Subject: Support unit for the driven end of our feed screws

We build small CNC tables with 12 to 15 mm ball screws. We need a block-type support unit for the fixed, driven end, about 3,000 a year. It must locate the screw lengthwise and let it turn freely. Our fitters should not have to adjust any bearing. They have ordinary spanners and hex keys, and the unit must come off again without harming the screw's thread.

The unit bolts to a ground bed with two M8 bolts, 52 mm apart, one each side of the screw. The screw's axis has to lie 25 mm above the bed and 35 mm from a reference fence, both within 0.05 mm. The table passes over the unit, so nothing, bolt heads included, may stand higher than 48 mm above the bed. The unit rides on a moving slide; please keep it under 0.5 kg.

The screw end is already fixed. A 10 mm h6 journal runs 36 mm from its shoulder, and the last 12 mm is threaded M10 x 1. The screw then steps down for the coupling, whose hub starts 1 mm past the end of the thread.

Thrust reaches 2.5 kN in either direction, without permanent set and with no free end play when it reverses. Top speed is 2,500 rpm. On average we see 400 N at 1,500 rpm, and we want 8,000 hours without regreasing. Drag at start should stay below 0.05 N m.

The machines stand indoors, in oil mist and fine chips, and the block may be anywhere from 5 to 60 °C. Grease has to stay in and dirt out.

The designer's answer:

**What the thrust and the screw end demand**

I rate the unit at 3 kN each way, a fifth above the brief's peak. The screw fixes the length: from its shoulder there are 24 mm of plain journal, 12 mm of thread, then 1 mm to the coupling hub. Everything clamped on the screw must fit within 37 mm.

Friction under the base carries the thrust into the bed. At a friction of 0.15, 3 kN needs 20 kN of clamp, or 10 kN in each M8 bolt, which class 8.8 gives.

**Choices that shape the unit**

| Question | Taken | Rejected, and why |
|---|---|---|
| Bearings | Matched angular contact pair, face to face | Deep groove pair: its clearance is end play until someone shims it. Back to back: preload appears only when the customer clamps the inner rings |
| Holding the outer rings | Cover with a spigot, four screws | Retaining ring: it cannot press the rings together |
| Sealing surface | Collars on the journal | Lips on the journal itself: nothing would then carry the clamp past the seals to the inner rings |
| Locking the nut | Set screw on a soft piece | Two nuts sharing 6.5 mm: under two full turns each after the countersinks |
| Block material | Steel | Aluminium: from 20 to 60 °C a 26 mm bore grows 0.011 mm more than the bearing |

**Preload set before delivery**

The pair is size 7000: 10 x 26 x 8 each, 30° contact, nine balls a row. With the inner rings touching, a few micrometres stay open between the outer rings. The cover closes that gap, and the rings meeting is the stop. The ground offset therefore sets the preload, not the fitter.

The screws must press the rings and nothing else, so the cover's plate stays 0.2 mm off the block. Matched pairs run from 15.5 to 16 mm wide. The spigot is 2.2 mm long for a 16 mm pair. It is turned 0.5 mm longer and ground in steps to suit the gauged pairs.

Four M3 x 8 screws, class 12.9, are tightened to 1.4 N m. At a friction of 0.15 each gives 1,400 / (0.08 + 0.23 + 0.33) = 2.2 kN, so 8.7 kN together. I estimate 6.2 kN after settling, and 4.2 kN if friction is 0.2. Both exceed 3 kN.

**A stack that fits 36 mm of screw**

From the shoulder outward come the rear collar (7), two inner rings (16), the front collar (7) and the nut (6.5): 36.5 mm. The nut ends 0.5 mm past the thread, within its own countersink, and 0.5 mm short of the hub.

At 8 N m and a friction of 0.14 the nut clamps with 8,000 / (0.16 + 0.76 + 0.77) = 4.7 kN. Thrust can take at most 3 kN off one end of the stack, so 1.7 kN remains. At the other end the load is at most 7.7 kN. The collar meets the inner ring between diameters 10.6 and 11.7, which is 19.3 mm², so the pressure is up to 400 MPa. Untreated C45 yields at about 305 MPa, so the collars are hardened to 45 HRC.

The nut has 15 mm flats for an ordinary spanner. A set screw in one corner presses a brass piece on the screw's thread. At 0.5 N m it pushes with about 1.2 kN, which holds 2 x 1,200 x 0.14 x 0.005 = 1.7 N m, against a drag of a few hundredths.

**Lips and the turning nut**

Two 12 x 22 x 5 nitrile seals ride on the collars. At 3,000 rpm the lips slide at π x 0.012 x 50 = 1.9 m/s. The front seal is sunk 2 mm, which leaves 1 mm to the nut's nose, or 0.5 mm with the narrowest pair. The rear collar stands 1 mm out of the block, so the screw's shoulder meets it outside.

**The block under the table**

Length follows from the contents: 2 mm for the spigot, 16 for the bearings and 6 for the rear wall with its seal make 24 mm. The centre is 36 wide and 43 high, with 5 mm of steel over and beside the bearing bore.

The feet step down to 24 mm. At full height the M8 heads would reach 43 + 8 = 51 mm, over the limit, and the unit would weigh about 515 g. A 13 mm bolt head clears the centre by 1.5 mm.

**Making 3,000 a year**

At this volume I machine from bar. A casting would still need its base, side, bores and faces cut.

| Piece | Material | Process | What it asks of the shape |
|---|---|---|---|
| Housing | C45, blackened | Milled from flat bar; base and reference side ground | Seat and shoulder reached from one side; 0.5 mm root radius in the steps |
| Cover | C45, blackened | Turned, then outline and holes milled; spigot face ground | Spigot and seal seat cut in one chucking |
| Collar, 2 | C45, 45 HRC, bright | Turned, hardened, ground | Both ends alike |
| Locknut | C45 bar at 26 to 28 HRC, blackened | Turned from square bar, cross-tapped, threaded, face ground | The bar's faces are the flats |
| Set piece | Brass C360 | Parted from rod | Plain disc |

Black oxide adds about 1 µm, so the fits need no masking. Bearings, seals, cover screws and the M3 x 2.5 set screw are bought.

**Order of assembly**

1. Gauge bore depth and pair width; pick a cover that suits.
2. Press one seal into the block and one into the cover, each to its shoulder.
3. Push the greased bearings in by their outer rings, face to face.
4. Fit the cover, tightening crosswise, then slide in the collars.
5. On the machine: pass the journal through, tighten the nut, drop in the set piece and tighten the set screw.

**Check against the brief**

- Yearly volume of 3,000: not shown yet; machining minutes per unit and free machine hours must be worked out before release.
- No bearing adjustment, ordinary tools: met; a 15 mm spanner and a 1.5 mm key, with the torques judged by feel. At 3 kN the stack needs 3 x 1.69 = 5.1 of the nut's 8 N m, so that feel has to be tried.
- Unit removable, screw thread unharmed: met with the set piece in place; the set screw then reaches the thread only through brass.
- Bolt pattern: met; 9 mm holes, 52 apart.
- Axis within 0.05: met at 20 °C; bore 0.02, play in the seat 0.01, journal play 0.005 and bearing run-out about 0.005 add up to 0.04. At 60 °C growth adds 35 x 40 x 0.0000115 = 0.016 at the fence and 0.012 in height: both missed, unless the bore is held within 0.01 or the buyer confirms the limit is for 20 °C.
- Height 48: met; 43.
- Mass 0.5 kg: met; 412 g.
- Screw end and hub: met, with 0.5 mm to the hub.
- 2.5 kN without permanent set: to be tested. The cover is the tightest piece: I estimate 265 to 285 MPa at the edge of its bore, against a yield of 305. Before release that stress must be worked out at the lowest screw friction, and a tempered steel taken if it fails.
- No free end play: met by the closed pair; gauge it on each unit.
- 2,500 rpm: met; the lips slide at 1.6 m/s where nitrile takes about 10, and greased 7000 bearings run past 10,000 rpm.
- 8,000 hours: to be tested. With a rating of about 5 kN and 0.76 x (400 + 200 of preload) = 456 N, (5,000 / 456)³ = 1,320 million turns, or 14,600 hours. Grease life is unproven.
- Drag below 0.05 N m: to be tested; I estimate up to 0.04.
- 5 to 60 °C: met for seals and fits; nitrile takes about -30 to 100, and block and bearings grow alike. The grease has still to be chosen for this range.
- Mist and chips out, grease in: to be tested.

**Weak spots**

- The front collar has only 0.85 mm of plain journal to centre it; the rest lies on thread crests. A screw left plain for 27 mm would guide it better.
- Above roughly 2.8 x 200 = 560 N of thrust one bearing row runs unloaded, and stiffness falls while that lasts.
- Cover and bearing pair belong together, so a worn unit is replaced whole.
- The set piece is loose once the nut is off and can be lost. The set screw would then bite the thread, so this stays open until the piece is made captive.
- Black oxide resists rust only while it is kept oiled.

design.py (build123d, millimetres) builds the pieces and their assembly, and ends with product, the parts list, where each made piece names the folder of its shop programs. Its other words: bodies: what moves as one, the first standing still; joins: how the copies of a body hold; joints: a tree, each at 0 in the pose drawn; after: joints that move first; stops: copies that meet at the end of a range; order: each copy with the way it comes from, and how far; show: about six seconds of the product at work; stands: false if it is held, hung or bolted down; mounted: what a wall, door or bench holds; comes_out: pulls right out; hosted: borne by the machine named in part_of; part_of: the larger machine; yearly: how many are made in a year; spec: the ratings, loads, sizes and flows of such a product; tolerances: datums, sizes and fits that matter, by piece.

FILE: design.py
"""Fixed-side ball screw support unit, block form, size EK10. The screw's axis runs along y, the motor side is -y."""
from build123d import *


# Takes screw end 10: h6, 36 long from its shoulder, the last 12 threaded ISO 261 M10 x 1, class 4h, without a relief.
# The front collar lies on the journal's end and on the thread's crests; only the nut's countersink passes the thread's end.
JOURNAL, NUT_PITCH = 10, 1
EDGE, EDGE_BREAK = 0.3, 0.2  # round on outer edges, and the chamfer that it is tumbled from
LEAD_IN = 0.3  # chamfer at the mouth of the bearing seat
M3, M3_PITCH, M3_CLEAR = 3, 0.5, 3.4
M3_CORE = M3 - M3_PITCH

# Bearings, ISO 15 size 7000, a matched pair set face to face
BEARING_D, BEARING_W, BEARING_EDGE = 26, 8, 0.3
PAIR_UNDER = 0.5  # ISO 492: the most that a matched pair is under its width
BALL, BALLS = 4.76, 9

# Lip seals of the narrow trade size, in H8 seats
SEAL_D = 22
SEAL_W = 5  # width and section
SEAL_STOP_D = 20  # bore of the shoulders that the seals are pressed against
REAR_SEAL_DEPTH = SEAL_W + 0.2
FRONT_SEAL_DEPTH = SEAL_W + 2  # sunk clear of the nut's nose, also with the narrowest pair
SEAL_LEAD, SEAL_CONE = 0.4, 60  # lead-in of the seats: width a side, included angle

# Housing
WIDTH, LENGTH, HEIGHT = 70, 24, 43
AXIS_H = 25  # EK10 centre height, from the ground base
CENTRE_W, CENTRE_CHAMFER = 36, 3
FOOT_H, FOOT_CHAMFER = 24, 1.7
BASE_CHAMFER = 0.5
STEP_R = 0.5  # root of the steps, a stock cutter's corner
BOLT_HOLE, BOLT_SPAN = 9, 52  # ISO 273 clearance for M8, EK10 pattern
REAR_WALL = 6  # behind the bearings
SEAT_DEPTH = LENGTH - REAR_WALL
TAP_DEPTH, CORE_DEPTH = 7, 9

# Cover
COVER_W, COVER_CORNER, COVER_OUT = 32.4, 3.6, 6
COVER_GAP = 0.2  # under the plate, so that the screws clamp the outer rings
SPIGOT_D, SPIGOT_CHAMFER, SPIGOT_ROOT = BEARING_D - 0.03, 0.2, 0.4  # the middle of 26 f7
SPIGOT_H = SEAT_DEPTH - 2 * BEARING_W + COVER_GAP  # turned PAIR_UNDER longer, and ground to suit the pair
COVER_H = SPIGOT_H - COVER_GAP + COVER_OUT
SCREW_SPAN = 23
SCREW_PLACES = GridLocations(SCREW_SPAN, SCREW_SPAN, 2, 2).locations
COUNTERBORE_D, COUNTERBORE_DEPTH = 6.5, 3.3
SCREW_HEAD_D, SCREW_HEAD_H, SCREW_KEY, SCREW_SOCKET = 5.5, 3, 2.5, 1.65  # ISO 4762
SCREW_L = 8

# Collars, 45 HRC, ground in the bore, on both ends, and without lead on the seal track
COLLAR_D = 12
COLLAR_L = 7
COLLAR_EDGE, COLLAR_LEAD = 0.15, 0.4  # a 20 degree lead-in for the lip

# Locknut
NUT_FLATS, NUT_D, NUT_BODY = 15, 17, 5.5
NOSE_D, NOSE_L = 14, 1
NUT_L = NOSE_L + NUT_BODY
NUT_MOUTH = 0.2  # countersink beyond the thread's major diameter
SET_Z = NOSE_L + NUT_BODY / 2
SET_ANGLE = 45  # the set screw goes through a corner
SET_SCREW_L, SET_KEY, SET_SOCKET = 2.5, 1.5, 1  # ISO 4026
PAD_D, PAD_T = 2.4, 1.2  # brass set piece on the shaft thread, too long to turn over in the M3 core

# Places along the axis
REAR_Y, FRONT_Y = LENGTH / 2, -LENGTH / 2
SHOULDER_Y = REAR_Y - REAR_WALL
SPIGOT_Y = SHOULDER_Y - 2 * BEARING_W
COVER_Y = FRONT_Y - COVER_OUT
NUT_Y = SPIGOT_Y - COLLAR_L
SET_Y = NUT_Y - SET_Z
PAD_Z = AXIS_H + JOURNAL / 2

ON_BASE = (Align.CENTER, Align.CENTER, Align.MIN)


def forward(y):
    """On the screw's axis, with z toward the motor."""
    return Location((0, y, AXIS_H), (90, 0, 0))


def rearward(y):
    """On the screw's axis, with z toward the ball track."""
    return Location((0, y, AXIS_H), (-90, 0, 0))


def rims(part, d, axis=Axis.Z):
    """The circular edges of one diameter, in order along an axis."""
    return part.edges().filter_by(GeomType.CIRCLE).filter_by(lambda e: abs(2 * e.radius - d) < 0.001).sort_by(axis)


def end_edges(part, axis=Axis.Z):
    """The edges of both end faces."""
    levels = part.edges().group_by(axis)
    return levels[0] + levels[-1]


def make_housing():
    with BuildPart() as housing:
        with BuildSketch(Plane.XZ) as outline:
            Rectangle(WIDTH, FOOT_H, align=(Align.CENTER, Align.MIN))
            Rectangle(CENTRE_W, HEIGHT, align=(Align.CENTER, Align.MIN))
            base, steps, top = outline.vertices().group_by(Axis.Y)
            chamfer(base, BASE_CHAMFER)
            chamfer(top, CENTRE_CHAMFER)
            chamfer([v for v in steps if abs(v.X) > BOLT_SPAN / 2], FOOT_CHAMFER)
            fillet([v for v in steps if abs(v.X) < BOLT_SPAN / 2], STEP_R)
            fillet([v for v in outline.vertices() if v.Y > AXIS_H], EDGE)
        extrude(amount=LENGTH / 2, both=True)
        fillet(end_edges(housing, Axis.Y), EDGE)
        with Locations(forward(FRONT_Y)):
            Hole(BEARING_D / 2, SEAT_DEPTH)  # bearing seat 26 H6
            with Locations(*SCREW_PLACES):
                CounterBoreHole(M3_CORE / 2, M3 / 2, TAP_DEPTH, CORE_DEPTH)
        chamfer(rims(housing, BEARING_D, Axis.Y)[0], LEAD_IN)
        with Locations(rearward(REAR_Y)):
            Hole(SEAL_STOP_D / 2)
            CounterSinkHole(SEAL_D / 2, SEAL_D / 2 + SEAL_LEAD, REAR_SEAL_DEPTH, SEAL_CONE)
        with Locations((0, 0, FOOT_H)), GridLocations(BOLT_SPAN, 0, 2, 1):
            Hole(BOLT_HOLE / 2)
    return housing.part


def make_cover():
    """The spigot's face, which bears on the outer ring, lies on z = 0."""
    with BuildPart() as cover:
        with BuildSketch(Plane.XY.offset(SPIGOT_H)) as outline:
            Rectangle(COVER_W, COVER_W)
            chamfer(outline.vertices(), COVER_CORNER)
            fillet(outline.vertices(), EDGE)
        extrude(amount=COVER_H - SPIGOT_H)
        fillet(end_edges(cover), EDGE)
        Cylinder(SPIGOT_D / 2, SPIGOT_H, align=ON_BASE)
        chamfer(rims(cover, SPIGOT_D)[0], SPIGOT_CHAMFER)
        fillet(rims(cover, SPIGOT_D)[-1], SPIGOT_ROOT)
        with Locations((0, 0, COVER_H)):
            Hole(SEAL_STOP_D / 2)
            CounterSinkHole(SEAL_D / 2, SEAL_D / 2 + SEAL_LEAD, FRONT_SEAL_DEPTH, SEAL_CONE)
            with Locations(*SCREW_PLACES):
                CounterBoreHole(M3_CLEAR / 2, COUNTERBORE_D / 2, COUNTERBORE_DEPTH)
        chamfer(rims(cover, COUNTERBORE_D).group_by(Axis.Z)[-1], EDGE_BREAK)
    return cover.part


def make_collar():
    with BuildPart() as collar:
        with BuildSketch(Plane.XZ) as section:
            bore, track = JOURNAL / 2, COLLAR_D / 2
            Polygon((bore, 0), (track - COLLAR_EDGE, 0), (track, COLLAR_LEAD), (track, COLLAR_L - COLLAR_LEAD),
                    (track - COLLAR_EDGE, COLLAR_L), (bore, COLLAR_L), align=None)
            chamfer(section.vertices().group_by(Axis.X)[0], COLLAR_EDGE)
        revolve(axis=Axis.Z)
    return collar.part


def make_locknut():
    """The nose's clamping face lies on z = 0."""
    with BuildPart() as nut:
        with BuildSketch(Plane.XY.offset(NOSE_L)):
            Rectangle(NUT_FLATS, NUT_FLATS)
            Circle(NUT_D / 2, mode=Mode.INTERSECT)
        extrude(amount=NUT_BODY)
        fillet(end_edges(nut), EDGE)
        Cylinder(NOSE_D / 2, NOSE_L, align=ON_BASE)
        Hole(JOURNAL / 2)  # ISO 261 M10 x 1, class 4H
        chamfer(rims(nut, JOURNAL) + rims(nut, NOSE_D)[:1], NUT_MOUTH)
        with BuildSketch(Plane((0, 0, SET_Z), z_dir=Vector(1, 0).rotate(Axis.Z, SET_ANGLE))):
            Circle(M3 / 2)
        extrude(amount=NUT_D, mode=Mode.SUBTRACT)
    return nut.part


def make_set_piece():
    with BuildPart() as pad:
        Cylinder(PAD_D / 2, PAD_T, align=ON_BASE)
    return pad.part


def make_outer_ring():
    """A high shoulder at the back (z = 0), relieved at the front."""
    pitch_r = (JOURNAL + BEARING_D) / 4
    with BuildPart() as ring:
        Cylinder(BEARING_D / 2, BEARING_W, align=ON_BASE)
        chamfer(end_edges(ring), BEARING_EDGE)
        with Locations((0, 0, BEARING_W)):
            CounterBoreHole(pitch_r + 0.25 * BALL, pitch_r + 0.47 * BALL, BEARING_W / 2)
        with Locations((0, 0, BEARING_W / 2)):
            Torus(pitch_r, 0.52 * BALL, mode=Mode.SUBTRACT)
    return ring.part


def make_inner_ring():
    """With its balls and cage."""
    pitch_r = (JOURNAL + BEARING_D) / 4
    with BuildPart() as ring:
        Cylinder(pitch_r - 0.3 * BALL, BEARING_W, align=ON_BASE)
        Hole(JOURNAL / 2)
        chamfer(rims(ring, JOURNAL), BEARING_EDGE)
        with BuildSketch(Plane.XZ), Locations((pitch_r, BEARING_W / 2)):
            Rectangle(0.24 * BALL, 0.8 * BEARING_W)
        revolve(axis=Axis.Z)
        with Locations((0, 0, BEARING_W / 2)), PolarLocations(pitch_r, BALLS):
            Sphere(BALL / 2)
    return ring.part


def make_seal():
    """The air side lies on z = 0; the lip is drawn as it sits on the collar."""
    lip, seat = COLLAR_D / 2, SEAL_D / 2
    with BuildPart() as seal:
        with BuildSketch(Plane.XZ):
            Polygon((lip + 1.7, 0), (seat - 0.3, 0), (seat, 0.3), (seat, SEAL_W - 0.5), (seat - 0.3, SEAL_W),
                    (seat - 1.2, SEAL_W), (seat - 1.2, 1.4), (lip + 1.9, 1.4), (lip + 1.4, 2.6), (lip + 1.7, 4.5),
                    (lip + 0.9, 4.5), (lip, 3.6), align=None)
            with Locations((lip + 1.7, 3.3)):
                Circle(0.4)  # garter spring
            with Locations((seat - 1.8, 0)):
                Rectangle(1.6, 0.4, mode=Mode.SUBTRACT)  # shallow ring in the face
        revolve(axis=Axis.Z)
    return seal.part


def make_cover_screw():
    with BuildPart() as screw:
        Cylinder(SCREW_HEAD_D / 2, SCREW_HEAD_H, align=ON_BASE)
        with Locations((0, 0, -SCREW_L)):
            Cylinder(M3 / 2, SCREW_L, align=ON_BASE)
        chamfer(end_edges(screw), EDGE)
        with BuildSketch(Plane.XY.offset(SCREW_HEAD_H)):
            RegularPolygon(SCREW_KEY / 2, 6, major_radius=False)
        extrude(amount=-SCREW_SOCKET, mode=Mode.SUBTRACT)
    return screw.part


def make_set_screw():
    with BuildPart() as screw:
        with Locations((0, 0, -SET_SCREW_L)):
            Cylinder(M3 / 2, SET_SCREW_L, align=ON_BASE)
        chamfer(end_edges(screw), EDGE)
        with BuildSketch():
            RegularPolygon(SET_KEY / 2, 6, major_radius=False)
        extrude(amount=-SET_SOCKET, mode=Mode.SUBTRACT)
    return screw.part


if __name__ == "__main__":
    outer_ring, inner_ring = make_outer_ring(), make_inner_ring()
    seal, collar, cover_screw = make_seal(), make_collar(), make_cover_screw()
    assembly = Compound(children=[
        Location() * make_housing(),  # Housing-1
        forward(SPIGOT_Y) * make_cover(),  # Cover-1
        *[forward(COVER_Y + COUNTERBORE_DEPTH) * place * cover_screw for place in SCREW_PLACES],  # Cover screw, thread lock
        forward(REAR_Y - REAR_SEAL_DEPTH + SEAL_W) * seal,  # Lip seal-1
        rearward(COVER_Y + FRONT_SEAL_DEPTH - SEAL_W) * seal,  # Lip seal-2
        forward(SHOULDER_Y) * outer_ring,  # Bearing outer ring-1
        forward(SHOULDER_Y) * inner_ring,  # Bearing inner ring-1
        rearward(SPIGOT_Y) * outer_ring,  # Bearing outer ring-2
        rearward(SPIGOT_Y) * inner_ring,  # Bearing inner ring-2
        rearward(SHOULDER_Y) * collar,  # Collar-1
        forward(SPIGOT_Y) * collar,  # Collar-2
        forward(NUT_Y) * Rot(Z=90 - SET_ANGLE) * make_locknut(),  # Locknut-1
        Location((0, SET_Y, PAD_Z)) * make_set_piece(),  # Set piece-1
        Location((0, SET_Y, PAD_Z + PAD_T + SET_SCREW_L)) * make_set_screw(),  # Set screw, thread lock-1
    ])

BEARING = f"angular contact bearing 7000, {JOURNAL} x {BEARING_D} x {BEARING_W}, 30 deg, P5, DF pair, greased"
THRUST = 3000  # N, permitted each way
CLAMP_FACE = 0.003  # plus or minus, on the ground faces that clamp the inner rings

product = {
    "name": "Ball screw fixed-side support unit EK10",
    "yearly": 3000,
    "part_of": "ball screw feed axis",
    "stands": False,
    "mounted": ["Housing-1"],
    "pieces": {
        "Housing": {"folder": "housing", "material": "steel C45", "finish": "blackened steel"},
        "Cover": {"folder": "cover", "material": "steel C45", "finish": "blackened steel"},
        "Collar": {"folder": "collar", "material": "steel C45", "finish": "ground steel"},
        # The nut's bar is bought quenched and tempered to 26 to 28 HRC
        "Locknut": {"folder": "locknut", "material": "steel C45", "finish": "blackened steel", "inside": "bright steel"},
        "Set piece": {"folder": "set_piece", "material": "brass C360", "finish": "brass"},
        "Bearing outer ring": {"bought": BEARING, "material": "bearing steel 100Cr6", "finish": "ground steel", "grams": 10},
        "Bearing inner ring": {"bought": BEARING, "material": "bearing steel 100Cr6", "finish": "ground steel", "grams": 10},
        # Nitrile on a steel case, with a garter spring
        "Lip seal": {"bought": f"rotary shaft seal {COLLAR_D} x {SEAL_D} x {SEAL_W}, type A, nbr",
                     "material": "rubber", "finish": "black rubber", "grams": 3},
        "Cover screw, thread lock": {"bought": f"ISO4762 M{M3}x{SCREW_L}", "finish": "blackened steel"},
        "Set screw, thread lock": {"bought": f"ISO4026 M{M3}x{SET_SCREW_L}", "finish": "blackened steel"},
    },
    "bodies": {
        "block": ["Housing-1"],
        "rotor": ["Bearing inner ring-1", "Bearing inner ring-2", "Collar-1", "Collar-2"],
        "nut": ["Locknut-1", "Set piece-1"],  # the set piece lies free in its hole until the set screw presses it
        "set screw": ["Set screw, thread lock-1"],
    },
    # The seals are drawn as fitted; as sold they are about 0.2 over the seat, and the lip is under the collar
    "joins": [["Lip seal-1", "Housing-1", "press"], ["Lip seal-2", "Cover-1", "press"]],
    # The shaft is the machine's ball screw. The rotor is one body only once the nut clamps it against that screw's
    # shoulder, and the nut keeps its setting by the set piece on that screw's thread
    "joints": [
        {"name": "spin", "type": "hinge", "on": "block", "moves": "rotor", "at": [0, 0, AXIS_H],
         "axis": [0, -1, 0], "hosted": True},
        {"name": "nut", "type": "screw", "on": "rotor", "moves": "nut", "at": [0, NUT_Y, AXIS_H],
         "axis": [0, -1, 0], "pitch": NUT_PITCH, "range": [0, 360 * NUT_L / NUT_PITCH], "after": {"lock": 360},
         "hosted": True, "comes_out": True},
        {"name": "lock", "type": "screw", "on": "nut", "moves": "set screw", "at": [0, SET_Y, PAD_Z + PAD_T],
         "axis": [0, 0, 1], "pitch": M3_PITCH, "range": [0, 360 * SET_SCREW_L / M3_PITCH], "comes_out": True},
    ],
    "stops": [{"joint": "nut", "at": 0, "between": ["Locknut-1", "Collar-2"]},
              {"joint": "lock", "at": 0, "between": ["Set screw, thread lock-1", "Set piece-1"]}],
    # Screws and nut are turned in: cover screws (class 12.9) crosswise to 1.4, nut to 8, set screw to 0.5 N m.
    # The last three steps are done on the machine, with the ball screw in place
    "order": [
        {"put": ["Housing-1"]},
        {"put": ["Lip seal-1"], "from": [0, 1, 0], "travel": 10},
        {"put": ["Bearing outer ring-1", "Bearing inner ring-1"], "from": [0, -1, 0], "travel": 25},
        {"put": ["Bearing outer ring-2", "Bearing inner ring-2"], "from": [0, -1, 0], "travel": 20},
        {"group": "cover", "steps": [{"put": ["Cover-1"]}, {"put": ["Lip seal-2"], "from": [0, -1, 0], "travel": 10}]},
        {"put": ["@cover"], "from": [0, -1, 0], "travel": 15},
        {"put": [f"Cover screw, thread lock-{n + 1}" for n in range(len(SCREW_PLACES))], "from": [0, -1, 0], "travel": 15},
        {"put": ["Collar-1"], "from": [0, 1, 0], "travel": 12},
        {"put": ["Collar-2"], "from": [0, -1, 0], "travel": 12},
        {"put": ["Locknut-1"], "from": [0, -1, 0], "travel": 12},
        {"put": ["Set piece-1"], "from": [0, 0, 1], "travel": 15},
        {"put": ["Set screw, thread lock-1"], "from": [0, 0, 1], "travel": 15},
    ],
    "show": [
        {"move": {"lock": 360}, "seconds": 0.5},
        {"move": {"nut": 1440}, "seconds": 1.2},
        {"move": {"nut": 0}, "seconds": 1.2},
        {"move": {"lock": 0}, "seconds": 0.5},
        {"move": {"spin": 1080}, "seconds": 3, "steady": True},
    ],
    "tolerances": {
        # Bearing seat and shoulder are finished in one set-up, square to each other within 0.005.
        "Housing": {"general": "ISO 2768-mK",
                    "datums": [[0, 0, 0], [WIDTH / 2, 0, FOOT_H / 2], [BOLT_SPAN / 2, FRONT_Y, FOOT_H / 2]],
                    "features": [{"at": [BEARING_D / 2, 0, AXIS_H], "size": "H6", "position": 0.04, "ra": 0.8},
                                 {"at": [SEAL_D / 2, REAR_Y - REAR_WALL / 2, AXIS_H], "size": "H8", "position": 0.1},
                                 {"at": [(SEAL_D + BEARING_D) / 4, SHOULDER_Y, AXIS_H], "place": 0.02}]},
        "Cover": {"general": "ISO 2768-mK",
                  "datums": [[(SEAL_D + SPIGOT_D) / 4, 0, 0], [SPIGOT_D / 2, 0, SPIGOT_H / 2]],
                  "features": [{"at": [SEAL_D / 2, 0, COVER_H / 2], "size": "H8", "position": 0.05},
                               {"at": [SPIGOT_D / 2, 0, SPIGOT_H / 2], "size": [-0.01, 0.01]},
                               {"at": [(SPIGOT_D + COVER_W) / 4, 0, SPIGOT_H], "place": 0.02}]},  # about its fitted length
        "Collar": {"general": "ISO 2768-fH",
                   "datums": [[(JOURNAL + COLLAR_D) / 4, 0, 0], [JOURNAL / 2, 0, COLLAR_L / 2]],
                   "features": [{"at": [JOURNAL / 2, 0, COLLAR_L / 2], "size": "H7"},
                                {"at": [COLLAR_D / 2, 0, COLLAR_L / 2], "size": "h9", "position": 0.01, "ra": 0.4},
                                {"at": [(JOURNAL + COLLAR_D) / 4, 0, COLLAR_L], "place": CLAMP_FACE}]},
        "Locknut": {"general": "ISO 2768-mK",
                    "datums": [[0, 0, NUT_L / 2]],  # the thread, on a mandrel
                    "features": [{"at": [(JOURNAL + NOSE_D) / 4, 0, 0], "place": CLAMP_FACE, "ra": 0.4}]},
    },
    "spec": {
        "size": [WIDTH, 2 * BEARING_W + 2 * COLLAR_L + NUT_L, HEIGHT],
        "grams": 412,
        "rpm": 3000,
        "celsius": [0, 80],
        "mates": [["Housing-1", f"holes {BOLT_SPAN}"], ["Locknut-1", f"M{JOURNAL}x{NUT_PITCH}"],
                  ["Collar-1", f"screw end {JOURNAL}", [0, SHOULDER_Y + COLLAR_L, AXIS_H], [0, 1, 0]],
                  ["Bearing inner ring-1", "bearing 7000"]],
        "loads": [{"on": "Locknut-1", "newtons": THRUST, "way": [0, 1, 0]},
                  {"on": "Bearing outer ring-1", "newtons": THRUST, "way": [0, 1, 0]},
                  {"on": "Collar-1", "newtons": THRUST, "way": [0, -1, 0]},
                  {"on": "Bearing outer ring-2", "newtons": THRUST, "way": [0, -1, 0]}],
    },
}
